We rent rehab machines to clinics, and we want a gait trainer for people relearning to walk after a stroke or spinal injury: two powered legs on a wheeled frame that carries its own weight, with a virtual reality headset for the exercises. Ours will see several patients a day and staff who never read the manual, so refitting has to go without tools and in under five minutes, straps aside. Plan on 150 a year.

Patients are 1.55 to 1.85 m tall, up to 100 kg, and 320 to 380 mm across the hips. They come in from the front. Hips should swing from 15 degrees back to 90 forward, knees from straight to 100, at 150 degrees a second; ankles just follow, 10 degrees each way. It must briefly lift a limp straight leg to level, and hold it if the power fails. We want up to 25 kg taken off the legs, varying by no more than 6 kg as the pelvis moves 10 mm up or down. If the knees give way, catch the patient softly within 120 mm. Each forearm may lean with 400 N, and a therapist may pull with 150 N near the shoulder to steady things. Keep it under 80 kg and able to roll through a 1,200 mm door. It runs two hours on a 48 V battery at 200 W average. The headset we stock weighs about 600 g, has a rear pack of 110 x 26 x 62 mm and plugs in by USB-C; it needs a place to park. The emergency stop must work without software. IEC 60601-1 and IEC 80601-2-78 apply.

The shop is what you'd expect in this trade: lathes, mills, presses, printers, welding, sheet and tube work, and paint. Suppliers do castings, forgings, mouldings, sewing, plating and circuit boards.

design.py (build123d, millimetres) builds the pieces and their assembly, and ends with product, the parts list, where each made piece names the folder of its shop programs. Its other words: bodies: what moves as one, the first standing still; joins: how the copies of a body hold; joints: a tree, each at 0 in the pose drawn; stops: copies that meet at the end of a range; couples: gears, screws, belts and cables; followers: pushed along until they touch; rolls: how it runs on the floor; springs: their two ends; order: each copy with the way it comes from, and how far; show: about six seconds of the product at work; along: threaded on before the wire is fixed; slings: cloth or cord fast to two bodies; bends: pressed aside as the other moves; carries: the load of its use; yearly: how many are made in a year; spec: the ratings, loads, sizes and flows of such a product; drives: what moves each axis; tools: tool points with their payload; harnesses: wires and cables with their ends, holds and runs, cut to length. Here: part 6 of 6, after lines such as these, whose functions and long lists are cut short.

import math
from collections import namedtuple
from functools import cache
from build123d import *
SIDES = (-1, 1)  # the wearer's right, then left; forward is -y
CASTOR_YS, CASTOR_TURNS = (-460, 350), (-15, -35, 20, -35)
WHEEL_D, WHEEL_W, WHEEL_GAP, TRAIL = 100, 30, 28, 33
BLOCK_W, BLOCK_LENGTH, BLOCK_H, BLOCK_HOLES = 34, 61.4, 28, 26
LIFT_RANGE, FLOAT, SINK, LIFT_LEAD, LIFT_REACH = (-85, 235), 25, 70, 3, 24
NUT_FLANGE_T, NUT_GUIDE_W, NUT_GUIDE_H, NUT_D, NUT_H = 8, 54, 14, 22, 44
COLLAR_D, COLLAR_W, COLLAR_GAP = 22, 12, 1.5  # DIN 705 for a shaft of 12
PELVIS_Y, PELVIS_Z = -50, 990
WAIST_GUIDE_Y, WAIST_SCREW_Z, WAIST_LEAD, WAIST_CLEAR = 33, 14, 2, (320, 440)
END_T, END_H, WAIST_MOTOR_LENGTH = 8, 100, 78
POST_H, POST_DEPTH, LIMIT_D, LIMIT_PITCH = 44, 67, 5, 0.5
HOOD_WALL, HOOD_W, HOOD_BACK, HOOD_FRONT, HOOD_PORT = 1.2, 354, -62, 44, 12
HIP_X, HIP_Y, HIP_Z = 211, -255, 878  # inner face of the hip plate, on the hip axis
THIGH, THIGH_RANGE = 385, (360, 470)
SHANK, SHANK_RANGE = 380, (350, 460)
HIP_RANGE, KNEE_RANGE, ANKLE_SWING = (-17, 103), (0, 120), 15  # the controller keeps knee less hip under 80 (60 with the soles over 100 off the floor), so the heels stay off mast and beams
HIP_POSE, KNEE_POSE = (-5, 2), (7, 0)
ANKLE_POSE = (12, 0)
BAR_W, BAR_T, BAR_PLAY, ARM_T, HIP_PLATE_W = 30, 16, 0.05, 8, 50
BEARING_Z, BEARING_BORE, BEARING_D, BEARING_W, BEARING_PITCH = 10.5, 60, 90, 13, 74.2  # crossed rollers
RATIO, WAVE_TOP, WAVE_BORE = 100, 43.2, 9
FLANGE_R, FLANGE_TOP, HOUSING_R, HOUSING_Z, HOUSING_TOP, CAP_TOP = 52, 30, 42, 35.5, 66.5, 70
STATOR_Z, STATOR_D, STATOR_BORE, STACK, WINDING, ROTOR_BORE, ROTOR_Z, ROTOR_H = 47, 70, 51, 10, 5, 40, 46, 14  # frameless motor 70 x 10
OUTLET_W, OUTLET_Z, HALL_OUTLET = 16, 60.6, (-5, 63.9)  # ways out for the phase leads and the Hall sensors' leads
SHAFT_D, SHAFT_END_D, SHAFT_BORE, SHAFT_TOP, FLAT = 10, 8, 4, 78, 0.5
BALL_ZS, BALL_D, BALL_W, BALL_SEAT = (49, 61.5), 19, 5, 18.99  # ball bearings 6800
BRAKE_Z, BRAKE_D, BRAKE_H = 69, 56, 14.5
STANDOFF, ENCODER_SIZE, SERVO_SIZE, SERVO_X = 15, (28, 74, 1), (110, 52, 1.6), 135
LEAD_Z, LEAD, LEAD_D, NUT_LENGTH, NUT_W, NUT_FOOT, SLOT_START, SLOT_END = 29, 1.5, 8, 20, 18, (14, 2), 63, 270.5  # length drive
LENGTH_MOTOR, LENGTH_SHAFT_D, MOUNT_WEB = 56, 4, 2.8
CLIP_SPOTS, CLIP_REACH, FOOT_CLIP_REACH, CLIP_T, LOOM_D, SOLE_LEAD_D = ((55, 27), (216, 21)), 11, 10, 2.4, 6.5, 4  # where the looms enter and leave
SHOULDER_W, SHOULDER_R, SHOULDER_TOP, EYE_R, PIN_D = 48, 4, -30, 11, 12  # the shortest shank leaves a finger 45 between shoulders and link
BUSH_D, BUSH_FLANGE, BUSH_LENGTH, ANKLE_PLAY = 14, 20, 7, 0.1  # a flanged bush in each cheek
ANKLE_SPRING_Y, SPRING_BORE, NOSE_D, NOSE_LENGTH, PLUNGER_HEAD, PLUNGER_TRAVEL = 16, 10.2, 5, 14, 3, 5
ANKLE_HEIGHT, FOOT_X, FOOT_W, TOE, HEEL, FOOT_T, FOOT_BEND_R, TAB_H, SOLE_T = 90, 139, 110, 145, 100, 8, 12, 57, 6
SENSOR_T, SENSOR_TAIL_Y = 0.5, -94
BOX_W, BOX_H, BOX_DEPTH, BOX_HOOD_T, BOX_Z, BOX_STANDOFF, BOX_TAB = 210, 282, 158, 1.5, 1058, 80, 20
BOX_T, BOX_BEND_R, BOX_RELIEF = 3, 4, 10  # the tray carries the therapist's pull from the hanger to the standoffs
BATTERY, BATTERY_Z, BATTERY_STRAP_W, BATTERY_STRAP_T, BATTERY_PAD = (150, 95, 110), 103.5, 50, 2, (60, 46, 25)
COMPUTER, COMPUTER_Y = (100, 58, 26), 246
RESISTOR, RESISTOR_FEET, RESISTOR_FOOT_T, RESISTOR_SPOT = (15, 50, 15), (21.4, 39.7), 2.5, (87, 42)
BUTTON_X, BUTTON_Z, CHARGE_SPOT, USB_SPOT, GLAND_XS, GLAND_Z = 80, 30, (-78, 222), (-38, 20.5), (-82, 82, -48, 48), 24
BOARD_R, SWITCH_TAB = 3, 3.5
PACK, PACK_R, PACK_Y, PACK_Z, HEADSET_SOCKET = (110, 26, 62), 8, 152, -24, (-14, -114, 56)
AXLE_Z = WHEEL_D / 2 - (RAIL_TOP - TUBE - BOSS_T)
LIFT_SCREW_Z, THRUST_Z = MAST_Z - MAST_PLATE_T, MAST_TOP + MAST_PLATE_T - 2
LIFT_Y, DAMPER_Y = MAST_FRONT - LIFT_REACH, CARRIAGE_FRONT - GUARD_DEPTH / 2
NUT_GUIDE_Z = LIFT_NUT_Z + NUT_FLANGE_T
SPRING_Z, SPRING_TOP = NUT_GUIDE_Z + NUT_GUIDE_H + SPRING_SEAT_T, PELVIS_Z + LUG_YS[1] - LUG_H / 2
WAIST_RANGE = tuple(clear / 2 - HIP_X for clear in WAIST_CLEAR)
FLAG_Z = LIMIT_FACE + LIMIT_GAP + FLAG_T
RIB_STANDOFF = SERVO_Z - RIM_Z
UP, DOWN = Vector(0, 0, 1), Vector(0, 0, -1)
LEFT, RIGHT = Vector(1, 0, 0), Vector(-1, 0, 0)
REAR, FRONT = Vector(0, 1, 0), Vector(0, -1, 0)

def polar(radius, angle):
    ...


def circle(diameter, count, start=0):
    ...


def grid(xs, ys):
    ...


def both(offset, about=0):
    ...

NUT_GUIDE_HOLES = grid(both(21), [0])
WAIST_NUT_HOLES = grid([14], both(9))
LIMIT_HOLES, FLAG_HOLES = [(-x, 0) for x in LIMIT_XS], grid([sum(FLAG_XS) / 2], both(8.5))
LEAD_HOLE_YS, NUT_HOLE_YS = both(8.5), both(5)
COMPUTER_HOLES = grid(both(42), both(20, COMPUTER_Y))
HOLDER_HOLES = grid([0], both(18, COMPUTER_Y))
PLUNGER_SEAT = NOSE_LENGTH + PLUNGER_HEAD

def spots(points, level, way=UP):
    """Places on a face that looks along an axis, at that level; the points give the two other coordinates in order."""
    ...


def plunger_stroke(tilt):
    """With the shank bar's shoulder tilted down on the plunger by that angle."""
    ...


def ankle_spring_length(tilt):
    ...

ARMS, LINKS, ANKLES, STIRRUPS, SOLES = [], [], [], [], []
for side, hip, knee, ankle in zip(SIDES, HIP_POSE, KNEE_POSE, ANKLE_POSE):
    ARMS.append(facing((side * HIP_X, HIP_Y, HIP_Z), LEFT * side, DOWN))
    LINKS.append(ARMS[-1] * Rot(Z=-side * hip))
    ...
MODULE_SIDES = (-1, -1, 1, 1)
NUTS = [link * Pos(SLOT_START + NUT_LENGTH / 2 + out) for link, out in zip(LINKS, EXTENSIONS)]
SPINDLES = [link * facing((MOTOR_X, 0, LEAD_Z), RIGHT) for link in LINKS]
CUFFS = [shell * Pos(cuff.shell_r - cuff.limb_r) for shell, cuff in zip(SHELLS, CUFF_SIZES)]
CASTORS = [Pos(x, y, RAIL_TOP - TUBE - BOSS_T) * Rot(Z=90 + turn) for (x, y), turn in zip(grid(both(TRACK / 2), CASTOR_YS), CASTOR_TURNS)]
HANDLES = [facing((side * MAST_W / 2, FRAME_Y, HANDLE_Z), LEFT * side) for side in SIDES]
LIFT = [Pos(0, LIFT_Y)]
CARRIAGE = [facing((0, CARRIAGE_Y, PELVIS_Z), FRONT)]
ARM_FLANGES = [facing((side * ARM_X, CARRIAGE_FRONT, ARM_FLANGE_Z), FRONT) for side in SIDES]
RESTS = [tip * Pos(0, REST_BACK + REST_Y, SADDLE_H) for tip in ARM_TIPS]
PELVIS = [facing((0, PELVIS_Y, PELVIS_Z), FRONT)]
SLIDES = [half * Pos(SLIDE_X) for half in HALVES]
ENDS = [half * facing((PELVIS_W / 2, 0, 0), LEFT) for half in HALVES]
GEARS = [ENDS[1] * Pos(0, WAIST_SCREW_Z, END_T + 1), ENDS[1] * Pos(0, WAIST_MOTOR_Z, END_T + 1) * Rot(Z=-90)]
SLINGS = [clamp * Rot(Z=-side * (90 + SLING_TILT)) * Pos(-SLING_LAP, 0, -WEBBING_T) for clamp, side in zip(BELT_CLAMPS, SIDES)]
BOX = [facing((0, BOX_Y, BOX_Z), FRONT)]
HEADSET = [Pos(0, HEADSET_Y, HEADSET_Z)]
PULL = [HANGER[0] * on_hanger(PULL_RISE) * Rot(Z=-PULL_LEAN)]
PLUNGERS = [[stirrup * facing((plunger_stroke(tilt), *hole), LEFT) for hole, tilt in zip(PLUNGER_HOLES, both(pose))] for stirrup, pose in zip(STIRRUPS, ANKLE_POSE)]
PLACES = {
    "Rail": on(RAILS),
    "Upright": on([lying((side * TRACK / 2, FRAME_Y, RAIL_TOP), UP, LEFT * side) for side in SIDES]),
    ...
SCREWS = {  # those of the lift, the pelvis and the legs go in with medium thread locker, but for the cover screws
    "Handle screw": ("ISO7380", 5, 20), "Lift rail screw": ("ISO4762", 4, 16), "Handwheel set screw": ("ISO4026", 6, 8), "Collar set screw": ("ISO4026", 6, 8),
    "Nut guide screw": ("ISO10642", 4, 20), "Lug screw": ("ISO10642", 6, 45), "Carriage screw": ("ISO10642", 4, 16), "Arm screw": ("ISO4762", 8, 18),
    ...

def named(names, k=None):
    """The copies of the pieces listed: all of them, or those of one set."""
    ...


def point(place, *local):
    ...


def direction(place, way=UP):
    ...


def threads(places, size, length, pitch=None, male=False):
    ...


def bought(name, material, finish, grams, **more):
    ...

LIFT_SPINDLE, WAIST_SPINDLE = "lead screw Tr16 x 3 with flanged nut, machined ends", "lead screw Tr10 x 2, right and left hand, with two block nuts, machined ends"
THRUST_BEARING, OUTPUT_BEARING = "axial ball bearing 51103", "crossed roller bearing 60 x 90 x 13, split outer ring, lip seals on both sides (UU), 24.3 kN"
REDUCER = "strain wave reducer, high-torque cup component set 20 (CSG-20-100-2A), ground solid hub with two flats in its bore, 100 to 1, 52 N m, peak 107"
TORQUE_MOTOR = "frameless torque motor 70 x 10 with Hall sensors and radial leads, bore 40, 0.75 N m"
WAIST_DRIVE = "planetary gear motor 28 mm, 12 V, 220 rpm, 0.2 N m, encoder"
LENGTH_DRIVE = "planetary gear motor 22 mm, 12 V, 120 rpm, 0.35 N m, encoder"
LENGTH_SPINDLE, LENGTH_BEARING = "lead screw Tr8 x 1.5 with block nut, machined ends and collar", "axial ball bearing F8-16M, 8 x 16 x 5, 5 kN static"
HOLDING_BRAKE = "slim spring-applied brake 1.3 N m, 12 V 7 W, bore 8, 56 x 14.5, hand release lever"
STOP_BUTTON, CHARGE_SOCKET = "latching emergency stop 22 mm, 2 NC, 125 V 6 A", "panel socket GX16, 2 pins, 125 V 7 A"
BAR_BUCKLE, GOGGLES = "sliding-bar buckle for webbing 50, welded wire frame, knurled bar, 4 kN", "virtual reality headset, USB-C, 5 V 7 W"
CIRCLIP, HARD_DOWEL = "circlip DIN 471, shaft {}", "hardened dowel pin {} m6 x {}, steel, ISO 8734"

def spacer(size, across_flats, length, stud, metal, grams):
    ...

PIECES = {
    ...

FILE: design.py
    "Lift nut": bought(LIFT_SPINDLE, "bronze", "bronze", 135, threads=threads(spots(NUT_GUIDE_HOLES, NUT_FLANGE_T), 4, NUT_FLANGE_T) + threads([Pos(Z=NUT_H)], 16, NUT_H, LIFT_LEAD)),
    "Waist screw": bought(WAIST_SPINDLE, "steel C45", "steel", 150),
    "Waist nut": bought(WAIST_SPINDLE, "bronze", "bronze", 140, threads=threads(spots(WAIST_NUT_HOLES, BLOCK_H), 4, 8) + threads(spots(FLAG_HOLES, FLAG_Z, DOWN), 3, 7)),
    "Lift collar": bought("set collar DIN 705 A, shaft 12, 22 x 12", "zinc steel", "zinc steel", 24, threads=threads(spots([(0, 0)], COLLAR_D / 2, LEFT), 6, 5)),
    "Wave circlip": bought(CIRCLIP.format(WAVE_BORE), "spring steel", "blackened steel", 0.3, flexible=True),
    "Bearing circlip": bought(CIRCLIP.format(SHAFT_D), "spring steel", "blackened steel", 0.3, flexible=True),
    "Ankle circlip": bought(CIRCLIP.format(PIN_D), "spring steel", "blackened steel", 0.3, flexible=True),
    "Upper lift bush": bought("wrapped composite bush 17 x 19 x 8", "steel, bronze and PTFE", "bronze", 3),
    "Lower lift bush": bought("flanged composite bush 12 x 14 x 9, flange 20", "steel, bronze and PTFE", "bronze", 4),
    "Ankle bush": bought("flanged composite bush 12 x 14 x 7, flange 20", "steel, bronze and PTFE", "bronze", 3.4),
    "Waist bush": bought("flanged composite bush 8 x 10 x 7.5, flange 15", "steel, bronze and PTFE", "bronze", 2),
    "Thrust bearing seat": bought(THRUST_BEARING, "bearing steel 100Cr6", "ground steel", 16.1),
    "Thrust bearing washer": bought(THRUST_BEARING, "bearing steel 100Cr6", "ground steel", 9.9),
    "Handwheel": bought("disc handwheel 125, bore 12, with fold-away handle", "PA6-GF30", "black plastic", 230, threads=threads(spots([(0, 9)], 14, LEFT), 6, 8)),
    "Waist motor": bought(WAIST_DRIVE, "steel", "steel", 170, threads=threads(spots(circle(22, 4, 45), 0), 3, 5)),
    "Waist motor shaft": bought(WAIST_DRIVE, "steel", "steel", 7),
    "Limit switch": bought("inductive proximity switch M5, NPN, 10 to 30 V, range 2.5 mm", "stainless steel", "stainless steel", 4, threads=threads([Pos(Z=20)], LIMIT_D, 20, LIMIT_PITCH, True)),
    "Bracket clip": bought("nylon P-clip 6 mm, 10 wide, M4, black", "PA6", "black plastic", 0.65),
    "Loom clip": bought("nylon P-clip 6 mm, 10 wide, M4, black", "PA6", "black plastic", 0.65),
    "Foot clip": bought("nylon P-clip 4 mm, 10 wide, M4, black", "PA6", "black plastic", 0.55),
    "Headset clip": bought("nylon P-clip 4 mm, 10 wide, M4, black", "PA6", "black plastic", 0.55),
    "Output bearing outer ring": bought(OUTPUT_BEARING, "bearing steel 100Cr6", "ground steel", 173),
    "Output bearing inner ring": bought(OUTPUT_BEARING, "bearing steel 100Cr6", "ground steel", 127),
    "Output bearing seal": bought(OUTPUT_BEARING, "rubber NBR", "black rubber", 0.9),
    "Circular spline": bought(REDUCER, "ductile iron", "steel", 130),
    "Flexspline": bought(REDUCER, "alloy steel", "steel", 56),
    "Wave generator": bought(REDUCER, "steel", "steel", 84),
    "Stator": bought(TORQUE_MOTOR, "laminated silicon steel", "steel", 89.2),
    "Windings": bought(TORQUE_MOTOR, "copper, potted", "copper", 102.9),
    "Hall sensors": bought(TORQUE_MOTOR, "FR4", "green", 2.88),
    "Rotor": bought(TORQUE_MOTOR, "steel ring with neodymium magnets", "nickel", 71.6),
    "Brake": bought(HOLDING_BRAKE, "mild steel S235", "zinc steel", 146),
    "Brake lever": bought(HOLDING_BRAKE, "mild steel S235", "zinc steel", 4),
    "Brake disc": bought(HOLDING_BRAKE, "steel hub, disc with linings", "black linings", 10),
    "Length motor": bought(LENGTH_DRIVE, "steel", "steel", 85, threads=threads(spots(grid(LEAD_HOLE_YS, [0]), 0), 2, 4)),
    "Length motor shaft": bought(LENGTH_DRIVE, "steel", "steel", 2),
    "Length screw": bought(LENGTH_SPINDLE, "stainless steel", "stainless steel", 50),
    "Length nut": bought(LENGTH_SPINDLE, "bronze", "bronze", 50, threads=threads(spots(grid([0], NUT_HOLE_YS), BAR_T - NUT_FOOT[1], DOWN), 4, 10)),
    "Length bearing seat": bought(LENGTH_BEARING, "bearing steel 100Cr6", "ground steel", 2.4),
    "Length bearing washer": bought(LENGTH_BEARING, "bearing steel 100Cr6", "ground steel", 1.6),
    "Encoder standoff": spacer(2.5, 4.5, STANDOFF, 3, "brass", 2.1),
    "Servo standoff": spacer(3, 5.5, STANDOFF, 6, "brass", 3.34),
    "Rib standoff": spacer(4, 7, RIB_STANDOFF, 6, "brass", 3.4),
    "Clip standoff": spacer(4, 7, STANDOFF, 8, "brass", 5.4),
    "Box standoff": spacer(6, 10, BOX_STANDOFF, 10, "steel", 54),
    "Keypad": bought("sealed keypad, two keys, 34 x 17, 24 V 50 mA", "PC", "black plastic", 4),
    "Sole sensor": bought("force-sensing film, two cells, 1 kN", "PET", "black plastic", 2, flexible=True),
    "Battery": bought("lithium-ion battery 48 V 10 Ah, 30 A, with protection board and thermistor", "cells in a PVC sleeve", "blue plastic", 2800),
    "Brake resistor": bought("aluminium-housed braking resistor 8R2 with leads, size 50, fivefold overload for 5 s", "aluminium", "aluminium", 32),
    "Computer": bought("fanless computer 12 V 12 W, with CAN, USB-C and radio", "aluminium", "dark grey paint", 240,
                       threads=[t for spread, size, depth in ((COMPUTER_HOLES, 3, 6), (HOLDER_HOLES, 4, 8)) for t in threads(spots([(x, y - COMPUTER_Y) for x, y in spread], 0, DOWN), size, depth)]),
    "Stop button": bought(STOP_BUTTON, "PA6", "red plastic", 28, threads=threads([Pos(Z=-0.5)], 22, 12.5, 1.5, True)),
    "Stop button nut": bought(STOP_BUTTON, "PA6", "grey plastic", 4, threads=threads([Pos(Z=6)], 22, 6, 1.5)),
    "Stop contacts": bought(STOP_BUTTON, "PA6", "grey plastic", 28),
    "Power switch": bought("snap-in rocker switch 20, on-off, 6 A 250 V", "PA6", "black plastic", 4),
    "Charge socket": bought(CHARGE_SOCKET, "zinc alloy, nickel plated", "nickel", 11.7, threads=threads([Pos(Z=11.5)], 16, 11.5, 1, True)),
    "Charge socket nut": bought(CHARGE_SOCKET, "brass, nickel plated", "nickel", 1.4, threads=threads([Pos(Z=2)], 16, 2, 1)),
    "Hand controller": bought("wireless hand terminal with touch screen", "ABS", "black plastic", 210),
    "Headset": bought(GOGGLES, "ABS", "white plastic", 570),
    "Headset window": bought(GOGGLES, "PC", "#16294a plastic", 10),
    "Headset cushion": bought(GOGGLES, "foam", "#4a5560 foam", 7),
    "Headset strap": bought(GOGGLES, "TPE", "#5d686d plastic", 22),
}


def joined(kind, guests, hosts):
    """Shares the guests out evenly among the hosts, in order."""
    guests, hosts = (named(names) if isinstance(names, str) else names for names in (guests, hosts))
    return [[guest, hosts[n * len(hosts) // len(guests)], kind] for n, guest in enumerate(guests)]


JOINED = {
    "weld": [("Castor boss", "Rail"), ("Upright", "Rail"), ("Brace", "Rail"), ("Brace", "Upright"), ("Beam", "Upright"), ("Gusset", "Upright"), ("Gusset", "Beam"),
             ("Beam, Mast rib, Mast head, Mast foot, Rail pad, Lift stop", "Mast"), ("Mast rib", "Beam"), ("Handle flange", "Handle"), ("Handle stud", ["Handle-1"]), ("Boom flange", "Boom"),
             ("Right arm, Left arm", "Arm flange"), ("Stay", "Arm flange"), ("Stay", "Stay lug"), ("Stay lug", "Right arm, Left arm")],
    "press": [("Tube plug", "Rail"), ("Arm cap", "Right arm, Left arm"), ("Upper lift bush", "Mast head"), ("Lower lift bush", "Mast foot"), ("Thrust bearing washer", "Lift screw"),
              ("Spacer dowel", "Carriage plate"), ("Boom dowel", "Pelvis plate"), ("Waist bush", "End block"), ("Output dowel", "Output hub"), ("Stop pin", "Link"), ("Flange dowel", "Link"), ("Rotor hub", "Motor shaft"),
              ("Rotor bearing outer ring", "Motor cap"), ("Rotor bearing inner ring", "Motor shaft"), ("Ankle bush", "Stirrup"), ("Ankle pin", "Shank bar"),
              ("Input seal", "Motor housing"), ("Rod seal", "Motor shaft"), ("Index pin", [bar for n in range(2) for bar in named("Thigh bar, Shank bar", n)]),
              # The knurled inserts are set hot, and the sheet flows into the grooves of the clinched nuts and standoffs
              ("Cover insert", [piece for k in range(4) for piece in named("Cover block, Cover end block", k)]), ("Power standoff, Battery nut, Box hood nut, Hanger nut, Resistor nut", "Box tray")],
    "glue": [("Grip", "Handle"), ("Loop pad", "Pull loop"), ("Battery pad", "Box tray"), ("Stator", "Motor housing"), ("Lead grommet", "Motor housing"), ("Rotor", "Rotor hub"),
             ("Encoder rod", "Cup plug"), ("Magnet cup", "Encoder rod"), ("Output magnet", "Magnet cup"), *[(name, "Right cover, Left cover") for name in ("Keypad", "Cover block", "Cover end block")],
             ("Link liner", "Link"), ("Sleeve liner", "Sleeve"), ("Edge liner", "Sleeve"), ("Float buffer", ["Float lug-2"]), ("Rebound buffer", ["Float lug-1"]),
             *[(name, "Right foot plate, Left foot plate") for name in ("Sole", "Sole sensor", "Insole")],
             # The pads and the forearm straps sit on self-adhesive hook tape and come off for washing
             ("Rest pad", "Rest trough"), ("Rest strap", "Rest trough"), ("Back pad", "Back plate"), ("Seat pad", "Seat sling"), ("Thigh pad", "Thigh shell"), ("Calf pad", "Calf shell")],
    "crimp": [("Rivet nut", "Mast")],
    "sew": [("Thigh strap end", "Thigh strap"), ("Short strap end, Calf strap end", "Calf strap"), ("Rest strap end", "Rest strap"), ("Sling keeper", "Seat sling")],
    "linked": [("Sling buckle", "Sling tab"), ("Buckle bar", "Seat sling"), ("Strap loop", "Rest strap end")],
    "clamp": [("Rest bracket", "Right arm, Left arm")],
    "snap": [("Power switch", "Box tray"), ("Hub cap", "Right cover, Left cover"), ("Headset", "Headset dock")],
    "rests": [("Hand controller", "Remote holder")],
}

# Axes
BODIES = {
    "frame": [],
    "crank": named("Lift screw, Lift collar, Collar set screw, Thrust bearing washer, Handwheel, Handwheel set screw"),
    "lift nut": named("Lift nut, Nut guide, Nut guide screw, Spring sleeve, Float spring, Damper rod"),
    "carriage": named("Lift block, Float lug, Float buffer, Lug screw, Carriage plate, Carriage screw, Arm flange, Arm screw, Right arm, Left arm, Stay, Stay lug, Arm cap, Rest bracket, Clamp lever, "
                      "Float lock, Lock lever, Rebound buffer, Float damper, Guard block, Float guard, Float guard screw, Finger strip, Finger strip screw, Boom spacer, Spacer screw, Spacer dowel, "
                      "Rest trough, Trough screw, Rest pad, Rest strap, Boom flange, Boom, Boom screw, Boom dowel, Pelvis plate, Waist rail, Waist rail screw, End block, End block screw, "
                      "Waist bush, Waist motor, Waist motor screw, Limit switch, Limit switch nut, Back post, Post screw, Back plate, Back plate screw, Back pad, Pelvis hood, Pelvis hood screw, Hood grommet, "
                      "Box standoff, Box tray, Box screw, Box hood, Box hood nut, Box hood screw, Power standoff, Power board, Power board screw, Computer, Computer screw, Battery, Battery pad, Battery strap, "
                      "Battery nut, Battery screw, Gland, Gland nut, Stop button, Stop button nut, Stop contacts, Power switch, Charge socket, Charge socket nut, Remote holder, "
                      "Holder screw, Hand controller, Hanger, Hanger nut, Hanger screw, Headset dock, Dock screw, Headset, Headset window, Headset cushion, Headset strap, Headset clip, Headset clip screw, "
                      "Brake resistor, Resistor screw, Resistor nut, Pull loop, Loop pad, Loop clamp, Loop screw, Rest strap end, Strap loop"),
    "waist screw": ["Waist screw-1", *named("Waist gear, Gear set screw", 0)],
    "waist pinion": ["Waist motor shaft-1", *named("Waist gear, Gear set screw", 1)],
}
OUTPUT_PIECES = "Output screw, Output dowel, Output hub, Output bearing inner ring, Cup shim, Flexspline, Cup plug, Cup screw, Encoder rod, Magnet cup, Output magnet"
ROTOR_PIECES = "Rotor bearing inner ring, Motor shaft, Rotor hub, Rotor, Wave generator, Rod seal, Wave circlip, Bearing circlip, Brake disc"
LINK_PIECES = ("Link, Stop pin, Output bearing outer ring, Gear flange, Flange dowel, Flange screw, Circular spline, Spline screw, Housing seal, Motor housing, Stator, Windings, Hall sensors, "
               "Lead grommet, Motor cap, Housing screw, Rotor bearing outer ring, Brake, Brake lever, Brake screw, Encoder standoff, Encoder board, Encoder screw, Sleeve, Sleeve screw, "
               "Link liner, Sleeve liner, Edge liner, Motor mount, Thrust block, Screw steady, Mount screw, Length motor, Length motor screw, Length bearing seat, Servo standoff, Servo board, "
               "Servo screw, Rib standoff, Clip standoff, Loom clip, Clip screw, Hub cap, Keypad, Cover block, Cover end block, Cover insert, Cover screw, Cuff screw, Strap clamp, Strap screw, "
               "Output bearing seal, Spline seal, Input seal")
COVERS, FOOT_PLATES = named("Right cover, Left cover"), named("Right foot plate, Left foot plate")
STRAP_ENDS = ["Thigh strap end-1", "Short strap end-1", "Thigh strap end-2", "Calf strap end-1"]
ANKLE_SPRINGS = ["Ankle spring-1", "Pressed ankle spring-1"], ["Ankle spring-2", "Ankle spring-3"]
LEGS = ("right", "left")
JOINTS, STOPS, COUPLES, FOLLOWERS, DRIVES = [], [], [], [], []
SPRINGS = [{"copy": "Float spring-1", "from": ["lift nut", [0, LIFT_Y, SPRING_Z]], "to": ["carriage", [0, LIFT_Y, SPRING_TOP]]}]
KNEES_UP = {f"{leg} {name}": angle for leg in LEGS for name, angle in (("hip", 60), ("knee", 60))}


def joint(name, kind, carrier, body, place, way=UP, span=None, drawn=0, stops=(), **more):
    travel = {"range": [end - drawn for end in span]} if span else {}
    JOINTS.append({"name": name, "type": kind, "on": carrier, "moves": body, "at": point(place), "axis": direction(place, way), **travel, **more})
    STOPS.extend({"joint": name, "at": end - drawn, "between": pair} for end, pair in zip(span or (), stops))


def geared(follower, driver, ratio, between, **more):
    COUPLES.append({"follows": follower, "drive": driver, "ratio": ratio, "between": between, **more})


for k, castor in enumerate(CASTORS):
    swivel, wheel = f"castor {k + 1}", f"wheel {k + 1}"
    BODIES[swivel], BODIES[wheel] = named("Castor body", k), named("Castor wheels, Castor rivet", k)
    joint(swivel, "hinge", "frame", swivel, castor)
    joint(wheel, "hinge", swivel, wheel, castor * Pos(TRAIL, 0, AXLE_Z), REAR)

joint("crank", "hinge", "frame", "crank", Pos(0, LIFT_Y, THRUST_Z), DOWN)
joint("lift", "slide", "frame", "lift nut", Pos(0, LIFT_Y, NUT_GUIDE_Z), UP, LIFT_RANGE, stops=[["Nut guide-1", f"Lift stop-{n}"] for n in (1, 2)],
      after=KNEES_UP, holds_by=["Lift nut-1", "Lift screw-1"])
joint("float", "slide", "lift nut", "carriage", Pos(0, LIFT_Y, SPRING_Z), UP, (-SINK, FLOAT),
      stops=[["Float buffer-1", "Spring sleeve-1"], ["Rebound buffer-1", "Lift nut-1"]], after={"lift": SINK})
joint("waist screw", "hinge", "carriage", "waist screw", GEARS[0])
joint("waist pinion", "hinge", "carriage", "waist pinion", GEARS[1])
geared("crank", "lift", 360 / LIFT_LEAD, ["Lift screw-1", "Lift nut-1"], unit=True)
geared("waist screw", "left waist", -360 / WAIST_LEAD, ["Waist screw-1", "Waist nut-2"], unit=True)
geared("right waist", "waist screw", -WAIST_LEAD / 360, ["Waist nut-1", "Waist screw-1"], unit=True, left=True)
geared("waist pinion", "waist screw", -1, ["Waist gear-2", "Waist gear-1"])
DRIVES.append({"joint": "left waist", "by": named("Waist motor, Waist motor shaft"), "rated": 90, "peak": 180, "speed": 7})

for n, (leg, side) in enumerate(zip(LEGS, SIDES)):
    above = f"{leg} hip bracket"
    BODIES[above] = named("Waist nut, Slide plate, Slide screw, Hip bracket, Bracket screw, Bracket clip, Bracket clip screw, Hip plate, Hip screw, Belt clamp, Belt screw", n) + named("Waist block")[n::2]
    joint(f"{leg} waist", "slide", "carriage", above, SLIDES[n] * Pos(Z=WAIST_SCREW_Z), LEFT, WAIST_RANGE, stops=[[f"Slide plate-{n + 1}", stop] for stop in ("Back post-1", f"End block-{n + 1}")])
    for k, axis, limb, cuff, sense, span, pose, lengths, length in ((2 * n, "hip", "thigh", "Thigh", -side, HIP_RANGE, HIP_POSE[n], THIGH_RANGE, THIGH),
                                                                    (2 * n + 1, "knee", "shank", "Calf", side, KNEE_RANGE, KNEE_POSE[n], SHANK_RANGE, SHANK)):
        hinge, link = f"{leg} {axis}", f"{leg} {limb}"
        BODIES[above] += named(OUTPUT_PIECES, k)
        BODIES[link] = [*named(LINK_PIECES, k), COVERS[k], STRAP_ENDS[k], *named(f"{cuff} saddle, {cuff} shell, {cuff} pad, {cuff} strap, {cuff} tab", n)]
        BODIES[f"{hinge} rotor"], BODIES[f"{link} bar"] = named(ROTOR_PIECES, k), named("Length nut, Length nut screw, Index pin", k)
        BODIES[f"{link} screw"] = named("Length screw, Length bearing washer, Length motor shaft", k)
        joint(hinge, "hinge", above, link, LINKS[k] * Pos(Z=BEARING_Z), UP * sense, span, pose)  # the stop pin ends its swing STOP_OVER beyond this range
        joint(f"{hinge} rotor", "hinge", link, f"{hinge} rotor", LINKS[k] * Pos(Z=BALL_ZS[1]), UP * sense)
        joint(f"{link} length", "slide", link, f"{link} bar", NUTS[k], LEFT, lengths, length, [named("Length nut, Link", k), named("Length nut, Thrust block", k)], after={"lift": 120})
        joint(f"{link} screw", "hinge", link, f"{link} screw", SPINDLES[k])
        geared(f"{hinge} rotor", hinge, RATIO, named("Wave generator, Flexspline", k), unit=True)
        geared(f"{link} screw", f"{link} length", 360 / LEAD, named("Length screw, Length nut", k), unit=True)
        # The hardest case, a straight leg raised level with the wearer's in it, asks 84 N m of a hip: a short lift, within the peak; the brake holds 130
        DRIVES.append({"joint": hinge, "by": named("Stator, Rotor", k), "rated": 52, "peak": 107, "speed": 180, "brake": True})
        # The length is set with the leg hanging; in walking the self-locking screw and its thrust bearings carry the wearer
        DRIVES.append({"joint": f"{link} length", "by": named("Length motor, Length motor shaft", k), "rated": 400, "peak": 800, "speed": 3})
        above = f"{link} bar"
    upper_clip, lower_clip = named("Foot clip", n)
    foot = f"{leg} foot"
    BODIES[f"{leg} thigh bar"] += named("Thigh bar", n)
    BODIES[f"{leg} shank"].append(upper_clip)
    BODIES[above] += named("Shank bar, Ankle pin, Ankle circlip", n)
    BODIES[foot] = [*named("Stirrup, Ankle bush, Spring set screw, Stirrup screw, Foot clip screw, Sole, Sole sensor, Insole, Heel cup, Heel screw, Instep strap, Instep tab, Instep clamp, Instep screw", n),
                    *ANKLE_SPRINGS[n], FOOT_PLATES[n], lower_clip]
    joint(f"{leg} ankle", "hinge", above, foot, ANKLES[n] * Pos(Z=BAR_T / 2), UP * -side, both(ANKLE_SWING), ANKLE_POSE[n], [named("Stirrup, Shank bar", n)] * 2, after={"lift": FLOAT})
    for end, place, tilt, spring, plunger, screw in zip(("toe", "heel")[::side], PLUNGERS[n], both(ANKLE_POSE[n]), ANKLE_SPRINGS[n], named("Ankle plunger", n), named("Spring set screw", n)):
        slide = f"{leg} {end} plunger"
        BODIES[slide] = [plunger]
        joint(slide, "slide", foot, slide, place * Pos(Z=NOSE_LENGTH), UP, (0, PLUNGER_TRAVEL), plunger_stroke(tilt), [[plunger, f"Stirrup-{n + 1}"], [plunger, screw]])
        FOLLOWERS.append({"joint": slide, "between": [plunger, f"Shank bar-{n + 1}"], "toward": -1})
        SPRINGS.append({"copy": spring, "from": [foot, point(place, 0, 0, PLUNGER_SEAT + ankle_spring_length(tilt))], "to": [slide, point(place, 0, 0, PLUNGER_SEAT)]})
BODIES["right hip bracket"] += named("Belt tab, Sling tab, Sling buckle, Buckle bar, Seat sling, Sling keeper, Seat pad, Limit flag, Flag screw")
BODIES["left hip bracket"] += named("Waist belt, Safety sling")


# Order of assembly; a way is given in the frame of the piece that is put


def place_of(copy):
    name, number = copy.rsplit("-", 1)
    return [place for places in PLACES[name] for place in places][int(number) - 1]


def put(copies, way=UP, travel=120, **more):
    return [{"put": copies, "from": direction(place_of(copies[0]), way), "travel": travel, **more}]


def fit(names, k=None, way=UP, travel=None):
    """One piece after the other; copies that come from the same side share a step."""
    steps = []
    for name in names.split(", "):
        sides = {}
        for copy in named(name, k):
            sides.setdefault(tuple(direction(place_of(copy), way)), []).append(copy)
        for copies in sides.values():
            steps += put(copies, way, travel or (SCREWS[name][2] + 20 if name in SCREWS else 120))
    return steps


def wind(names, k=None):
    return [{"put": named(name, k), "in_place": "wound"} for name in names.split(", ")]


def group(name, steps, place, way=UP, travel=120):
    return [{"group": name, "steps": steps}, {"put": [f"@{name}"], "from": direction(place, way), "travel": travel}]


def guide_steps(kind):
    """Rails come with their blocks on, which are pushed aside for the screws under them."""
    blocks, screws = named(f"{kind} block"), named(f"{kind} rail screw")
    covered = [s for s in screws if any(math.dist(point(place_of(s)), point(place_of(b))) < BLOCK_LENGTH / 2 + 5 for b in blocks)]
    aside = {b: direction(place_of(b), (LEFT, RIGHT)[n % 2] * 70) for n, b in enumerate(blocks)}
    return [*put(named(f"{kind} rail, {kind} block", 0)), *put(named(f"{kind} rail, {kind} block", 1)), *put([s for s in screws if s not in covered]), *put(covered, aside=aside)]


def module_steps(k):
    link, knee, n = LINKS[k], k % 2, k // 2
    lower, upper = zip(named("Rotor bearing outer ring", k), named("Rotor bearing inner ring", k))
    # No press force passes the balls: the lower bearing goes onto the bare shaft by its inner ring, and with it into the cap by its outer ring;
    # the upper one is pressed by both rings at once, with cap and shaft backed; the hub goes on last, with the anvil on the shaft's brake end
    shaft = fit("Motor shaft, Rod seal", k, DOWN) + put(list(lower))
    cap = [*fit("Motor cap", k), *group(f"shaft {k + 1}", shaft, link, DOWN), *put(list(upper)), *fit("Bearing circlip", k), *group(f"rotor hub {k + 1}", fit("Rotor hub, Rotor", k), link, DOWN)]
    motor = [*fit("Motor housing, Input seal", k), *put(named("Stator, Windings, Hall sensors", k)), *fit("Lead grommet", k), *group(f"rotor {k + 1}", cap, link), *fit("Wave generator, Wave circlip", k, DOWN)]
    inner, outer = zip(named("Length bearing seat", k), named("Length bearing washer", k))
    spindle = [*put(named("Length motor, Length motor shaft", k)), *fit("Motor mount", k, RIGHT), *fit("Length motor screw", k), *put(list(inner)), *fit("Length screw", k),
               *put(list(outer), DOWN, 160), *fit("Thrust block, Length nut, Screw steady", k, RIGHT, 160)]
    sleeve = fit("Sleeve, Sleeve liner", k) + [{"put": named("Edge liner", k), "from": direction(link), "travel": 30}]
    return group(f"module {k + 1}", [
        *fit("Link, Stop pin", k, DOWN), *fit("Flange dowel, Link liner", k), *put(named("Output bearing outer ring, Output bearing inner ring, Output bearing seal", k)), *fit("Output hub", k),
        *fit("Output dowel", k, DOWN), *fit("Gear flange, Flange screw, Cup shim, Flexspline, Cup plug, Cup screw, Encoder rod, Circular spline, Spline screw, Housing seal, Spline seal", k),
        *group(f"motor {k + 1}", motor, link), *fit("Housing screw", k),
        *put(named("Brake, Brake lever, Brake disc", k)), *fit("Brake screw, Magnet cup, Output magnet, Encoder standoff", k), *fit("Encoder board", k, DOWN), *fit("Encoder screw", k),
        *group(f"length drive {k + 1}", spindle, link), *fit("Mount screw", k), *fit("Shank bar" if knee else "Thigh bar", n, DOWN), *fit("Length nut screw, Index pin", k),
        *group(f"sleeve {k + 1}", sleeve, link, DOWN), *fit("Sleeve screw, Servo standoff, Rib standoff, Clip standoff, Servo board, Servo screw, Loom clip", k), *(put(named("Foot clip", n)[:1]) if knee else []), *fit("Clip screw", k),
    ], link) + fit("Output screw", k)


def leg_steps(n):
    foot = [*put([FOOT_PLATES[n]]), *fit("Sole", n, DOWN), *fit("Sole sensor", n, UP * SIDES[n]), *fit("Insole, Heel cup, Heel screw, Instep strap", n), *wind("Instep tab", n),
            *fit("Instep clamp, Instep screw", n, travel=30)]
    bushes = [{"put": [bush], "path": [direction(place_of(bush), way) for way in (UP * (BUSH_LENGTH + 1), RIGHT * 40)]} for bush in named("Ankle bush", n)]
    return [*fit("Hip plate", n, DOWN), *fit("Hip screw", n), *module_steps(2 * n), *module_steps(2 * n + 1),
            *group(f"stirrup {n + 1}", fit("Stirrup", n) + bushes, STIRRUPS[n], LEFT, 40), *fit("Ankle pin", n, travel=60), *fit("Ankle circlip", n, DOWN, 20),
            *fit("Ankle plunger", n, travel=80), *put(ANKLE_SPRINGS[n], travel=70), *fit("Spring set screw", n),
            *group(f"foot {n + 1}", foot, STIRRUPS[n], DOWN, 60), *fit("Stirrup screw", n), *put(named("Foot clip", n)[1:]), *fit("Foot clip screw", n)]


def side_steps(n):
    arm = fit("Arm flange", n) + fit(f"{LEGS[n].capitalize()} arm", way=LEFT) + fit("Stay lug", n, REAR) + fit("Stay", n, UP * SIDES[n])
    handle = fit("Handle", n, LEFT) + fit("Handle flange", n, DOWN) + ([] if n else fit("Handle stud"))
    return [*group(f"handle {n + 1}", handle, HANDLES[n]), *fit("Handle screw", n), *group(f"arm {n + 1}", arm, ARM_FLANGES[n]), *fit("Arm screw", n),
            *fit("Rest bracket", n, FRONT * SIDES[n]), *fit("Clamp lever, Arm cap, Rest trough, Trough screw, Rest pad", n)]


ORDER = [
    *fit("Rail"), *fit("Castor boss", way=DOWN), *fit("Upright", way=LEFT), *fit("Brace, Beam", way=REAR), *fit("Gusset, Mast, Mast head"), *fit("Mast rib", way=REAR), *fit("Mast foot", way=DOWN), *fit("Rail pad, Lift stop, Tube plug, Rivet nut"),
    *[step for k in range(4) for step in put(named("Castor stem, Castor body, Castor wheels, Castor rivet", k), DOWN)],
    *guide_steps("Lift"), *fit("Float lock, Lock lever", travel=40), *fit("Upper lift bush, Lower lift bush"), *put(named("Thrust bearing seat, Thrust bearing washer")),
    *group("carriage", [
        *fit("Carriage plate"), *put(["Float lug-1"], REAR), *put(["Guard block-1"]), *put(named("Lug screw")[::2]), *fit("Rebound buffer"), *fit("Spacer dowel", way=DOWN),
        *group("lift nut", fit("Lift nut, Nut guide, Nut guide screw, Spring sleeve, Float spring"), CARRIAGE[0], DOWN),
        *group("upper lug", put(["Float lug-2"]) + fit("Float buffer", way=DOWN), LIFT[0]),  # a stud through both lugs draws the spring down
        *put(named("Float damper, Damper rod")), *put(["Guard block-2"], REAR), *put(named("Lug screw")[1::2]), *fit("Float guard, Float guard screw, Boom spacer"),
        *group("boom", put(["Boom flange-1"]) + fit("Boom", way=LEFT) + put(["Boom flange-2"], DOWN), CARRIAGE[0]), *fit("Spacer screw, Finger strip, Finger strip screw")], CARRIAGE[0]),
    *fit("Carriage screw"), *fit("Lift screw", travel=780), *fit("Lift collar", way=DOWN), *fit("Collar set screw, Handwheel, Handwheel set screw"),
    *group("pelvis", [
        *fit("Pelvis plate, Limit switch, Limit switch nut"), *fit("Boom dowel", way=DOWN), *guide_steps("Waist"),
        *group("waist spindle", put(named("Waist nut, Waist screw")) + fit("Limit flag, Flag screw"), PELVIS[0]),
        *group("right end", fit("End block, Waist bush", 0), ENDS[0]),
        *group("left end", fit("End block, Waist bush", 1) + put(named("Waist motor, Waist motor shaft"), DOWN) + fit("Waist motor screw"), ENDS[1]),
        *fit("End block screw"), *fit("Waist gear, Gear set screw", 0), *fit("Waist gear, Gear set screw", 1), *fit("Back post, Post screw, Slide plate, Slide screw")], PELVIS[0]),
    *fit("Boom screw"), *fit("Hip bracket", way=REAR), *fit("Bracket screw, Bracket clip, Bracket clip screw"), *leg_steps(0), *leg_steps(1),
    *fit("Pelvis hood", 1, REAR), *fit("Pelvis hood screw", 1), *fit("Hood grommet", way=FRONT), *fit("Box standoff"),
    {"group": "control box", "steps": [
        *fit("Box tray"), *fit("Power standoff", way=DOWN), *fit("Box hood nut, Battery nut, Hanger nut, Resistor nut, Gland, Gland nut, Brake resistor, Resistor screw"),
        *fit("Stop button, Stop button nut"), *fit("Stop contacts", way=DOWN), *fit("Power switch"),
        *fit("Charge socket", way=DOWN, travel=200), *fit("Charge socket nut, Computer, Computer screw", travel=200), *fit("Remote holder", way=DOWN), *fit("Holder screw")]},
    {"put": ["@control box"], "path": [[0, 0, 40], [0, -40, 0], [0, 0, 260]]},
    *fit("Battery pad", way=REAR, travel=200), *fit("Box screw, Power board, Power board screw, Battery", travel=200), *fit("Battery strap, Battery screw"),
    *fit("Thigh saddle, Calf saddle, Thigh shell, Calf shell, Cuff screw", travel=150), *group("back rest", fit("Back plate, Back pad"), PELVIS[0]), *fit("Back plate screw", travel=60),
    *[step for k, cover in enumerate(COVERS) for step in group(f"cover {k + 1}", put([cover]) + fit("Cover block, Cover end block", k, DOWN) + fit("Cover insert, Keypad, Hub cap", k), LINKS[k])],
    *[step for k in range(4) for step in fit("Cover screw", k, travel=170)], *fit("Pelvis hood", 0, REAR), *fit("Pelvis hood screw", 0),
    *wind("Thigh strap, Calf strap, Thigh tab, Calf tab"), *fit("Strap clamp, Strap screw", travel=20), *wind("Thigh pad, Calf pad, Thigh strap end, Calf strap end, Short strap end"),
    *fit("Waist belt, Belt tab", way=LEFT), *fit("Safety sling", way=LEFT), *group("buckle", put(named("Sling buckle, Buckle bar")) + wind("Sling tab"), SLINGS[0], travel=40),
    *wind("Seat sling, Sling keeper"), *fit("Seat pad", travel=40), *fit("Belt clamp, Belt screw"),
    *side_steps(0), *side_steps(1), *wind("Grip, Rest strap"), *fit("Box hood", way=REAR, travel=450), *fit("Box hood screw"),
    *[step for n in range(2) for step in group(f"strap end {n + 1}", fit("Strap loop", n) + wind("Rest strap end", n), RESTS[n], LEFT * SIDES[n] + UP, 40)],
    *fit("Hand controller", way=REAR), *fit("Hanger, Hanger screw, Headset dock"), *fit("Dock screw", travel=80), *fit("Headset clip, Headset clip screw", travel=30),
    *group("padded loop", fit("Pull loop") + wind("Loop pad"), PULL[0], travel=30), *fit("Loop clamp, Loop screw", travel=30), *put(named("Headset, Headset window, Headset cushion, Headset strap")),
]


def stance(right, left, **more):
    """Hip and knee angles of both legs, measured from standing straight."""
    angles = {f"{leg} {name}": angle - pose[n] for n, (leg, pair) in enumerate(zip(LEGS, (right, left))) for name, angle, pose in zip(("hip", "knee"), pair, (HIP_POSE, KNEE_POSE))}
    return {**angles, **more}


STEP_LENGTH = 400
GAIT = [((25, 60), (3, 5), 10), ((24, 4), (-12, 14), -10)]  # swinging leg, standing leg, float
SHOW = [
    {"move": {"lift": 90, "left waist": WAIST_RANGE[1] - 1, "right ankle": -ANKLE_POSE[0], **{f"{leg} {limb} length": 25 for leg in LEGS for limb in ("thigh", "shank")},
              **{f"castor {k + 1}": -turn for k, turn in enumerate(CASTOR_TURNS)}}, "seconds": 1.2},
    *[{"move": stance(*(swing, stand)[::1 - n // 2 % 2 * 2], float=bob, roll=(n + 1) * STEP_LENGTH / 2), "seconds": 0.5, "steady": True} for n, (swing, stand, bob) in enumerate(GAIT * 4)],
    {"move": stance((75, 90), (0, 0), float=0), "seconds": 0.8},
    {"move": stance((0, 0), (0, 0)), "seconds": 0.7},
]

# Wiring
# 48 V, 22 A with all four joints at their rating, and held to the battery's 30 A: battery, power board J1, then for each leg a blade fuse of 15 A,
#   two DC relays in series and a loom (J7, J8) with CAN and both stop lines (J12, J13), from hip to knee
# What a leg feeds back, 180 W with both joints braking at their rating, a comparator sends into that leg's own resistor (J14, J15): on at 57 V, off at 56, 400 W;
#   should it fail, each servo board's own comparator shuts its bridge at 58.5 V, under the converters' 60; capacitors and transistors take 100 V, and suppressor diodes the spikes
# 48 V, 2 A: charge socket, J2, fuse and diode to the battery
# 12 V, 3 A: converter behind the power switch (J3); feeds computer (J5), headset, limit switches (J9) and, through the stop button, relay coils and waist motor (J6)
# 12 V, 1.7 A and 3.3 V, 0.1 A: converters on each servo board, which stay off below 36 V; the precharge through 22 ohms comes within 4 V of the battery
# Servo board: three-phase bridge for the torque motor (J3), its Hall sensors (J9), joint encoder (J4), brake switch (J5), bridge for the length motor (J6), keypad (J7), sole sensor (J8)
# The limit switches are inductive, sure to 2 mm on steel: each senses the limit flag 1 mm over its face, just before the slides meet their stop
# On a gear motor's socket the 3.3 V feeds only its encoder
# The therapist's stop button (J4) opens two channels
# Either channel drops a relay of each leg and, by its own line, the switches on each servo board that feed gate drivers and brake coil:
#   the motors lose their torque and the brakes close without any program, also while a leg feeds the bus; a tab under each hub cap frees that joint's brake
# The length drives home on their inner stop, and the index pins show the length
HARNESSES = []
LEG_AMPS, PHASE_AMPS = 11, 7.2
GEAR_MOTOR_CORES = [("M_A", "red", 1), ("M_B", "white", 1), ("+3V3", "blue", 0.02), ("GND", "black", 0.02), ("COUNT_A", "yellow", 0.01), ("COUNT_B", "green", 0.01)]
SENSOR_COLOURS = ("red", "black", "yellow", "green", "blue", "white")
ENCODER_CORES = [(net, colour, 0.02) for net, colour in zip(("+3V3", "GND", "SCK", "MISO", "MOSI", "SELECT"), SENSOR_COLOURS)]
HALL_CORES = [(net, colour, 0.02) for net, colour in zip(("+3V3", "GND", "HALL_U", "HALL_V", "HALL_W"), SENSOR_COLOURS)]
SOLE_CORES = [("+3V3", "red", 0.01), ("BALL", "yellow", 0.01), ("+3V3", "orange", 0.01), ("HEEL", "green", 0.01)]
COMPUTER_CORES = [("+12V", "red", 1.6), ("GND", "black", 1.6), ("CANH", "yellow", 0.05), ("CANL", "green", 0.05)]

STOP_CORES = [("+12V", "brown", 0.1), ("STOP_A", "white", 0.1), ("+12V", "green", 1.1), ("STOP_B", "yellow", 1.1)]
LINK_CORES = [*COMPUTER_CORES[2:], ("ARM_A", "brown", 0.01), ("ARM_B", "white", 0.01)]


def socket(board, reference, **more):
    return {"board": board, "ref": reference, **more}


def terminal(copy, by, at, out, row=REAR, **more):
    """An end on a unit; point and ways are in the unit's frame."""
    place = place_of(copy)
    return {"on": copy, "by": by, "at": point(place, *at), "out": direction(place, out), "row": direction(place, row), **more}


def clipped(copy, cable=LOOM_D):
    return {"by": copy, "at": point(place_of(copy), 0, 0, (cable + CLIP_T) / 2), "along": direction(place_of(copy), REAR)}


def gland(number):
    copy = f"Gland-{number}"
    return {"by": copy, "at": point(place_of(copy), 0, 0, 7), "along": direction(place_of(copy))}


def led(place, *points):
    return [point(place, *p) for p in points]


def wires(size, cores):
    return [[net, f"a.{pin}", f"b.{pin}", f"{size} {colour}", amps] for pin, (net, colour, amps) in enumerate(cores, 1)]


def cable(kind, diameter, cores, first=1, end="b"):
    return {"kind": kind, "d": diameter, "from": "a", "to": end, "cores": [[net, str(first + k), str(1 + k), colour, amps] for k, (net, colour, amps) in enumerate(cores)]}


def harness(name, a, b, way, cover=None, after="Battery screw-2", **more):
    run = ["a", *way, "b"]
    HARNESSES.append({"name": name.capitalize(), "after": after, "ends": {"a": a, "b": b}, "runs": [{"via": run, "cover": cover} if cover else run], **more})


def resistor_cores(leg, side):
    return [(f"DUMP_{leg}", "white", 3.2), (f"+48V_{leg}", "white", 3.2)][::side]


def leg_loom(name, ends, way, branches, holds, amps, plus="+48V"):
    HARNESSES.append({"name": name.capitalize(), "after": "Battery screw-2", "ends": dict(zip(("a", "b", "can a", "can b"), ends)), "holds": holds,
                      "runs": [{"via": way, "cover": "sleeve"}, *branches], "wires": wires("AWG16 silicone", [("GND", "black", amps), (plus, "red", amps)]),
                      "cables": [{**cable("2x2x0.08 twisted pair robot cable", 3, LINK_CORES, end="can b"), "from": "can a"}]})


for k, (link, side) in enumerate(zip(LINKS, MODULE_SIDES)):
    module, servo = f"{LEGS[k // 2]} {('hip', 'knee')[k % 2]}", f"Servo board-{k + 1}"
    harness(f"{module} phases", socket(servo, "J3", fitted_in_place=True), terminal(f"Windings-{k + 1}", "lead", (STATOR_D / 2 - 2, 0, OUTLET_Z - STATOR_Z), LEFT, pitch=2.5), [44],
            wires=wires("AWG18 silicone", [("W", "black", PHASE_AMPS), ("V", "yellow", PHASE_AMPS), ("U", "red", PHASE_AMPS)]))
    harness(f"{module} commutation", socket(servo, "J9", fitted_in_place=True), terminal(f"Hall sensors-{k + 1}", "lead", (30, HALL_OUTLET[0], HALL_OUTLET[1] - STATOR_Z), LEFT, pitch=0.8),
            [116, *led(link, (HOUSING_R + 4, *HALL_OUTLET))], wires=wires("AWG30 PTFE", HALL_CORES))
    harness(f"{module} brake", socket(servo, "J5"), terminal(f"Brake-{k + 1}", "lead", (*polar(BRAKE_D / 2, 20), 5), LEFT, pitch=1.3), [92, *led(link, (70, 10, 66))], "twisted",
            wires=wires("AWG26 silicone", [("+12V", "red", 0.6), ("BRAKE", "blue", 0.6)]))
    harness(f"{module} encoder", socket(servo, "J4"), socket(f"Encoder board-{k + 1}", "J1"), [112, *led(link, (75, -12, 64), (45, -17, 71), (30, -27, 78))], "twisted", wires=wires("AWG30 PTFE", ENCODER_CORES))
    harness(f"{module} length motor", socket(servo, "J6"), terminal(f"Length motor-{k + 1}", "lead", (0, -10.7, 6 - LENGTH_MOTOR), FRONT, LEFT, pitch=1.3), [100, *led(link, (210, 0, 59))],
            wires=wires("AWG26 silicone", GEAR_MOTOR_CORES))
    harness(f"{module} keypad", socket(servo, "J7"), terminal(f"Keypad-{k + 1}", "lead", (10, 0, -5), DOWN, LEFT, pitch=1.3), [120, *led(link, (112, -14, 60), (140, -8 * side, 62), (112, -25 * side, 54))],
            wires=wires("AWG26 silicone", [("KEY_UP", "yellow", 0.01), ("KEY_DOWN", "green", 0.01), ("GND", "black", 0.01)]))

for n, (leg, side) in enumerate(zip(LEGS, SIDES)):
    thigh, shank, hip_servo, knee_servo = *LINKS[2 * n:2 * n + 2], f"Servo board-{2 * n + 1}", f"Servo board-{2 * n + 2}"
    hip_in, hip_out, knee_in = (clipped(copy) for k in (2 * n, 2 * n + 1) for copy in named("Loom clip", k))
    knee_out, foot = (clipped(copy, SOLE_LEAD_D) for copy in named("Foot clip", n))
    own_side = {"fitted_in_place": True, "keyed": "each reaches only its own side"}
    power_tail, can_tail = ((44, 77), (28, 64))[n]
    leg_loom(f"{leg} hip loom", [socket("Power board-1", f"J{7 + n}", **own_side), socket(hip_servo, "J1"), socket("Power board-1", f"J{12 + n}", **own_side), socket(hip_servo, "J10", keyed="by its length")],
             ["gland", 415, *led(PELVIS[0], (side * 140, 5, -100), (side * 225, 25, -20), (side * 245, 45, 105)), "bracket", 350, *led(thigh, (-20, side * 135, 55)), "hip"],
             [["a", 140, *led(BOX[0], (side * 82, 90, 42)), "gland"], ["can a", 150, *led(BOX[0], (side * 76, 90, 30)), "gland"], ["hip", power_tail, "b"], ["hip", can_tail, "can b"]],
             {"gland": gland(n + 1), "bracket": clipped(f"Bracket clip-{n + 1}"), "hip": hip_in}, LEG_AMPS, f"+48V_{leg[0].upper()}>+48V")
    leg_loom(f"{leg} knee loom", [socket(hip_servo, "J2"), socket(knee_servo, "J1"), socket(hip_servo, "J11", keyed="by its length"), socket(knee_servo, "J10", keyed="by its length")],
             ["thigh", 370, *led(thigh, (330, side * 155, 45)), "knee"], [["a", 30, "thigh"], ["can a", 60, "thigh"], ["knee", power_tail, "b"], ["knee", can_tail, "can b"]],
             {"thigh": hip_out, "knee": knee_in}, LEG_AMPS / 2)
    harness(f"{leg} resistor leads", socket("Power board-1", f"J{14 + n}", **own_side), terminal(f"Brake resistor-{n + 1}", "lead", (0, RESISTOR[1] / 2, RESISTOR[2] / 2), REAR, LEFT, pitch=4),
            [65], wires=wires("AWG18 silicone", resistor_cores(leg[0].upper(), side)))
    harness(f"{leg} sole lead", socket(knee_servo, "J8"), terminal(f"Sole sensor-{n + 1}", "lead", (FOOT_W / 2, SENSOR_TAIL_Y, 0), Vector(polar(1, 55)), UP, pitch=1.3),
            [70, *led(shank, (200, -9, 58), (217, 0, 50)), "shank", 397, *led(shank, (245, side * 95, 0), (330, side * 115, -55), (405, side * 90, 0)), "foot", 106], "sleeve", holds={"shank": knee_out, "foot": foot}, wires=wires("AWG24 silicone", SOLE_CORES))

harness("battery lead", socket("Power board-1", "J1"), terminal("Battery-1", "lead", (0, BATTERY[1], -36), REAR, LEFT, pitch=7.2), [46],
        wires=wires("AWG12 silicone", [("GND", "black", 2 * LEG_AMPS), ("BATTERY", "red", 2 * LEG_AMPS)]))
harness("charge lead", socket("Power board-1", "J2"), terminal("Charge socket-1", "solder", (0, 0, -12), DOWN, LEFT, pitch=7.6), [75], wires=wires("AWG20 silicone", [("CHARGE", "red", 2), ("GND", "black", 2)]))
harness("switch lead", socket("Power board-1", "J3"), terminal("Power switch-1", "spade 4.8", (0, 0, -22), DOWN, pitch=2 * SWITCH_TAB), [80, *led(BOX[0], (-64, 215, 38))],
        wires=wires("AWG22", [("KEY", "red", 0.8), ("ON", "orange", 0.8)]))
harness("stop lead", socket("Power board-1", "J4"), terminal("Stop contacts-1", "ferrule", (0, 0, -47), DOWN, LEFT, pitch=7), [55],
        wires=wires("AWG22", STOP_CORES))
harness("computer lead", socket("Power board-1", "J5"), terminal("Computer-1", "JST PH 4", (4, -COMPUTER[1] / 2, 16), FRONT, LEFT), [55, *led(BOX[0], (4, 195, 38))], "twisted", wires=wires("AWG24 silicone", COMPUTER_CORES))
harness("waist motor cable", socket("Power board-1", "J6", fitted_in_place=True), terminal("Waist motor-1", "lead", (0, 0, -WAIST_MOTOR_LENGTH), DOWN),
        [160, *led(BOX[0], (25, 108, 44), (45, 60, 28)), "gland", 116, *led(PELVIS[0], (GLAND_XS[3], 0, HOOD_BACK))], holds={"gland": gland(4)}, cables=[cable("6x0.14 cable", 4.8, GEAR_MOTOR_CORES)])
# The bight between clip and visor lets the head turn
harness("headset cable", terminal("Computer-1", "USB-C", (USB_SPOT[0], COMPUTER[1] / 2, USB_SPOT[1] - BOX_T), REAR, LEFT), terminal("Headset-1", "USB-C", HEADSET_SOCKET, RIGHT),
        [180, "clip", 612, *led(HEADSET[0], (-75, 165, -165), (-150, 95, -180), (-135, 5, -80), (-112, -70, 28))],
        after="Headset-1", holds={"clip": clipped("Headset clip-1", SOLE_LEAD_D)}, cables=[{"kind": "USB cable", "d": 4, "from": "a", "to": "b", "amps": 1.4}])
HARNESSES.append({
    "name": "Limit switch cables", "after": "Battery screw-2",
    "ends": {"a": socket("Power board-1", "J9", fitted_in_place=True), **{end: terminal(copy, "lead", (0, 0, 25), UP) for end, copy in zip(("wide", "narrow"), named("Limit switch"))}},
    "holds": {"gland": gland(3), "fork": {"at": point(PELVIS[0], GLAND_XS[2], 0, HOOD_BACK - 5), "along": direction(PELVIS[0])}},
    "runs": [["a", 160, *led(BOX[0], (-25, 108, 44), (-45, 60, 28)), "gland", 66, "fork", 115, "wide"], ["fork", 50, "narrow"]],
    "cables": [cable("3x0.14 cable", 2.9, [("+12V", "brown", 0.02), ("GND", "blue", 0.02), (end.upper(), "black", 0.01)], first, end) for end, first in (("wide", 1), ("narrow", 4))]})

product = {
    "name": "Lower limb rehabilitation exoskeleton on a wheeled frame",
    "yearly": 150,
    "pieces": PIECES,
    "bodies": BODIES,
    "joins": [join for kind, pairs in JOINED.items() for pair in pairs for join in joined(kind, *pair)],
    "joints": JOINTS,
    "stops": STOPS,
    "couples": COUPLES,
    "followers": FOLLOWERS,
    "springs": SPRINGS,
    "bends": [named("Belt tab, Waist belt")],  # they close on each other by hook and loop, and are opened while the waist is set
    "slings": [[sling, "left hip bracket", "right hip bracket"] for sling in named("Seat sling, Safety sling")],
    "rolls": {"along": [0, -1, 0], "wheels": [[f"wheel {k}", f"Castor wheels-{k}"] for k in range(1, 5)]},
    "drives": DRIVES,
    "tools": [{"on": "Pelvis plate-1", "at": [0, HIP_Y, PELVIS_Z], "payload_kg": 68},  # a wearer of 100 kg: trunk, thighs, lower legs
              *[{"on": f"{('Thigh', 'Calf')[k % 2]} shell-{k // 2 + 1}", "at": point(cuff), "payload_kg": (10, 6)[k % 2]} for k, cuff in enumerate(CUFFS)]],
    "carries": [{"on": named("Hip plate"), "newtons": 1000}, {"on": FOOT_PLATES, "newtons": 1000}, {"on": named("Rest trough"), "newtons": 400}],
    "harnesses": HARNESSES,
    "order": ORDER,
    "show": SHOW,
    "spec": {"grams": 66000, "volts": 48, "watts": 200, "run_hours": 2},
}
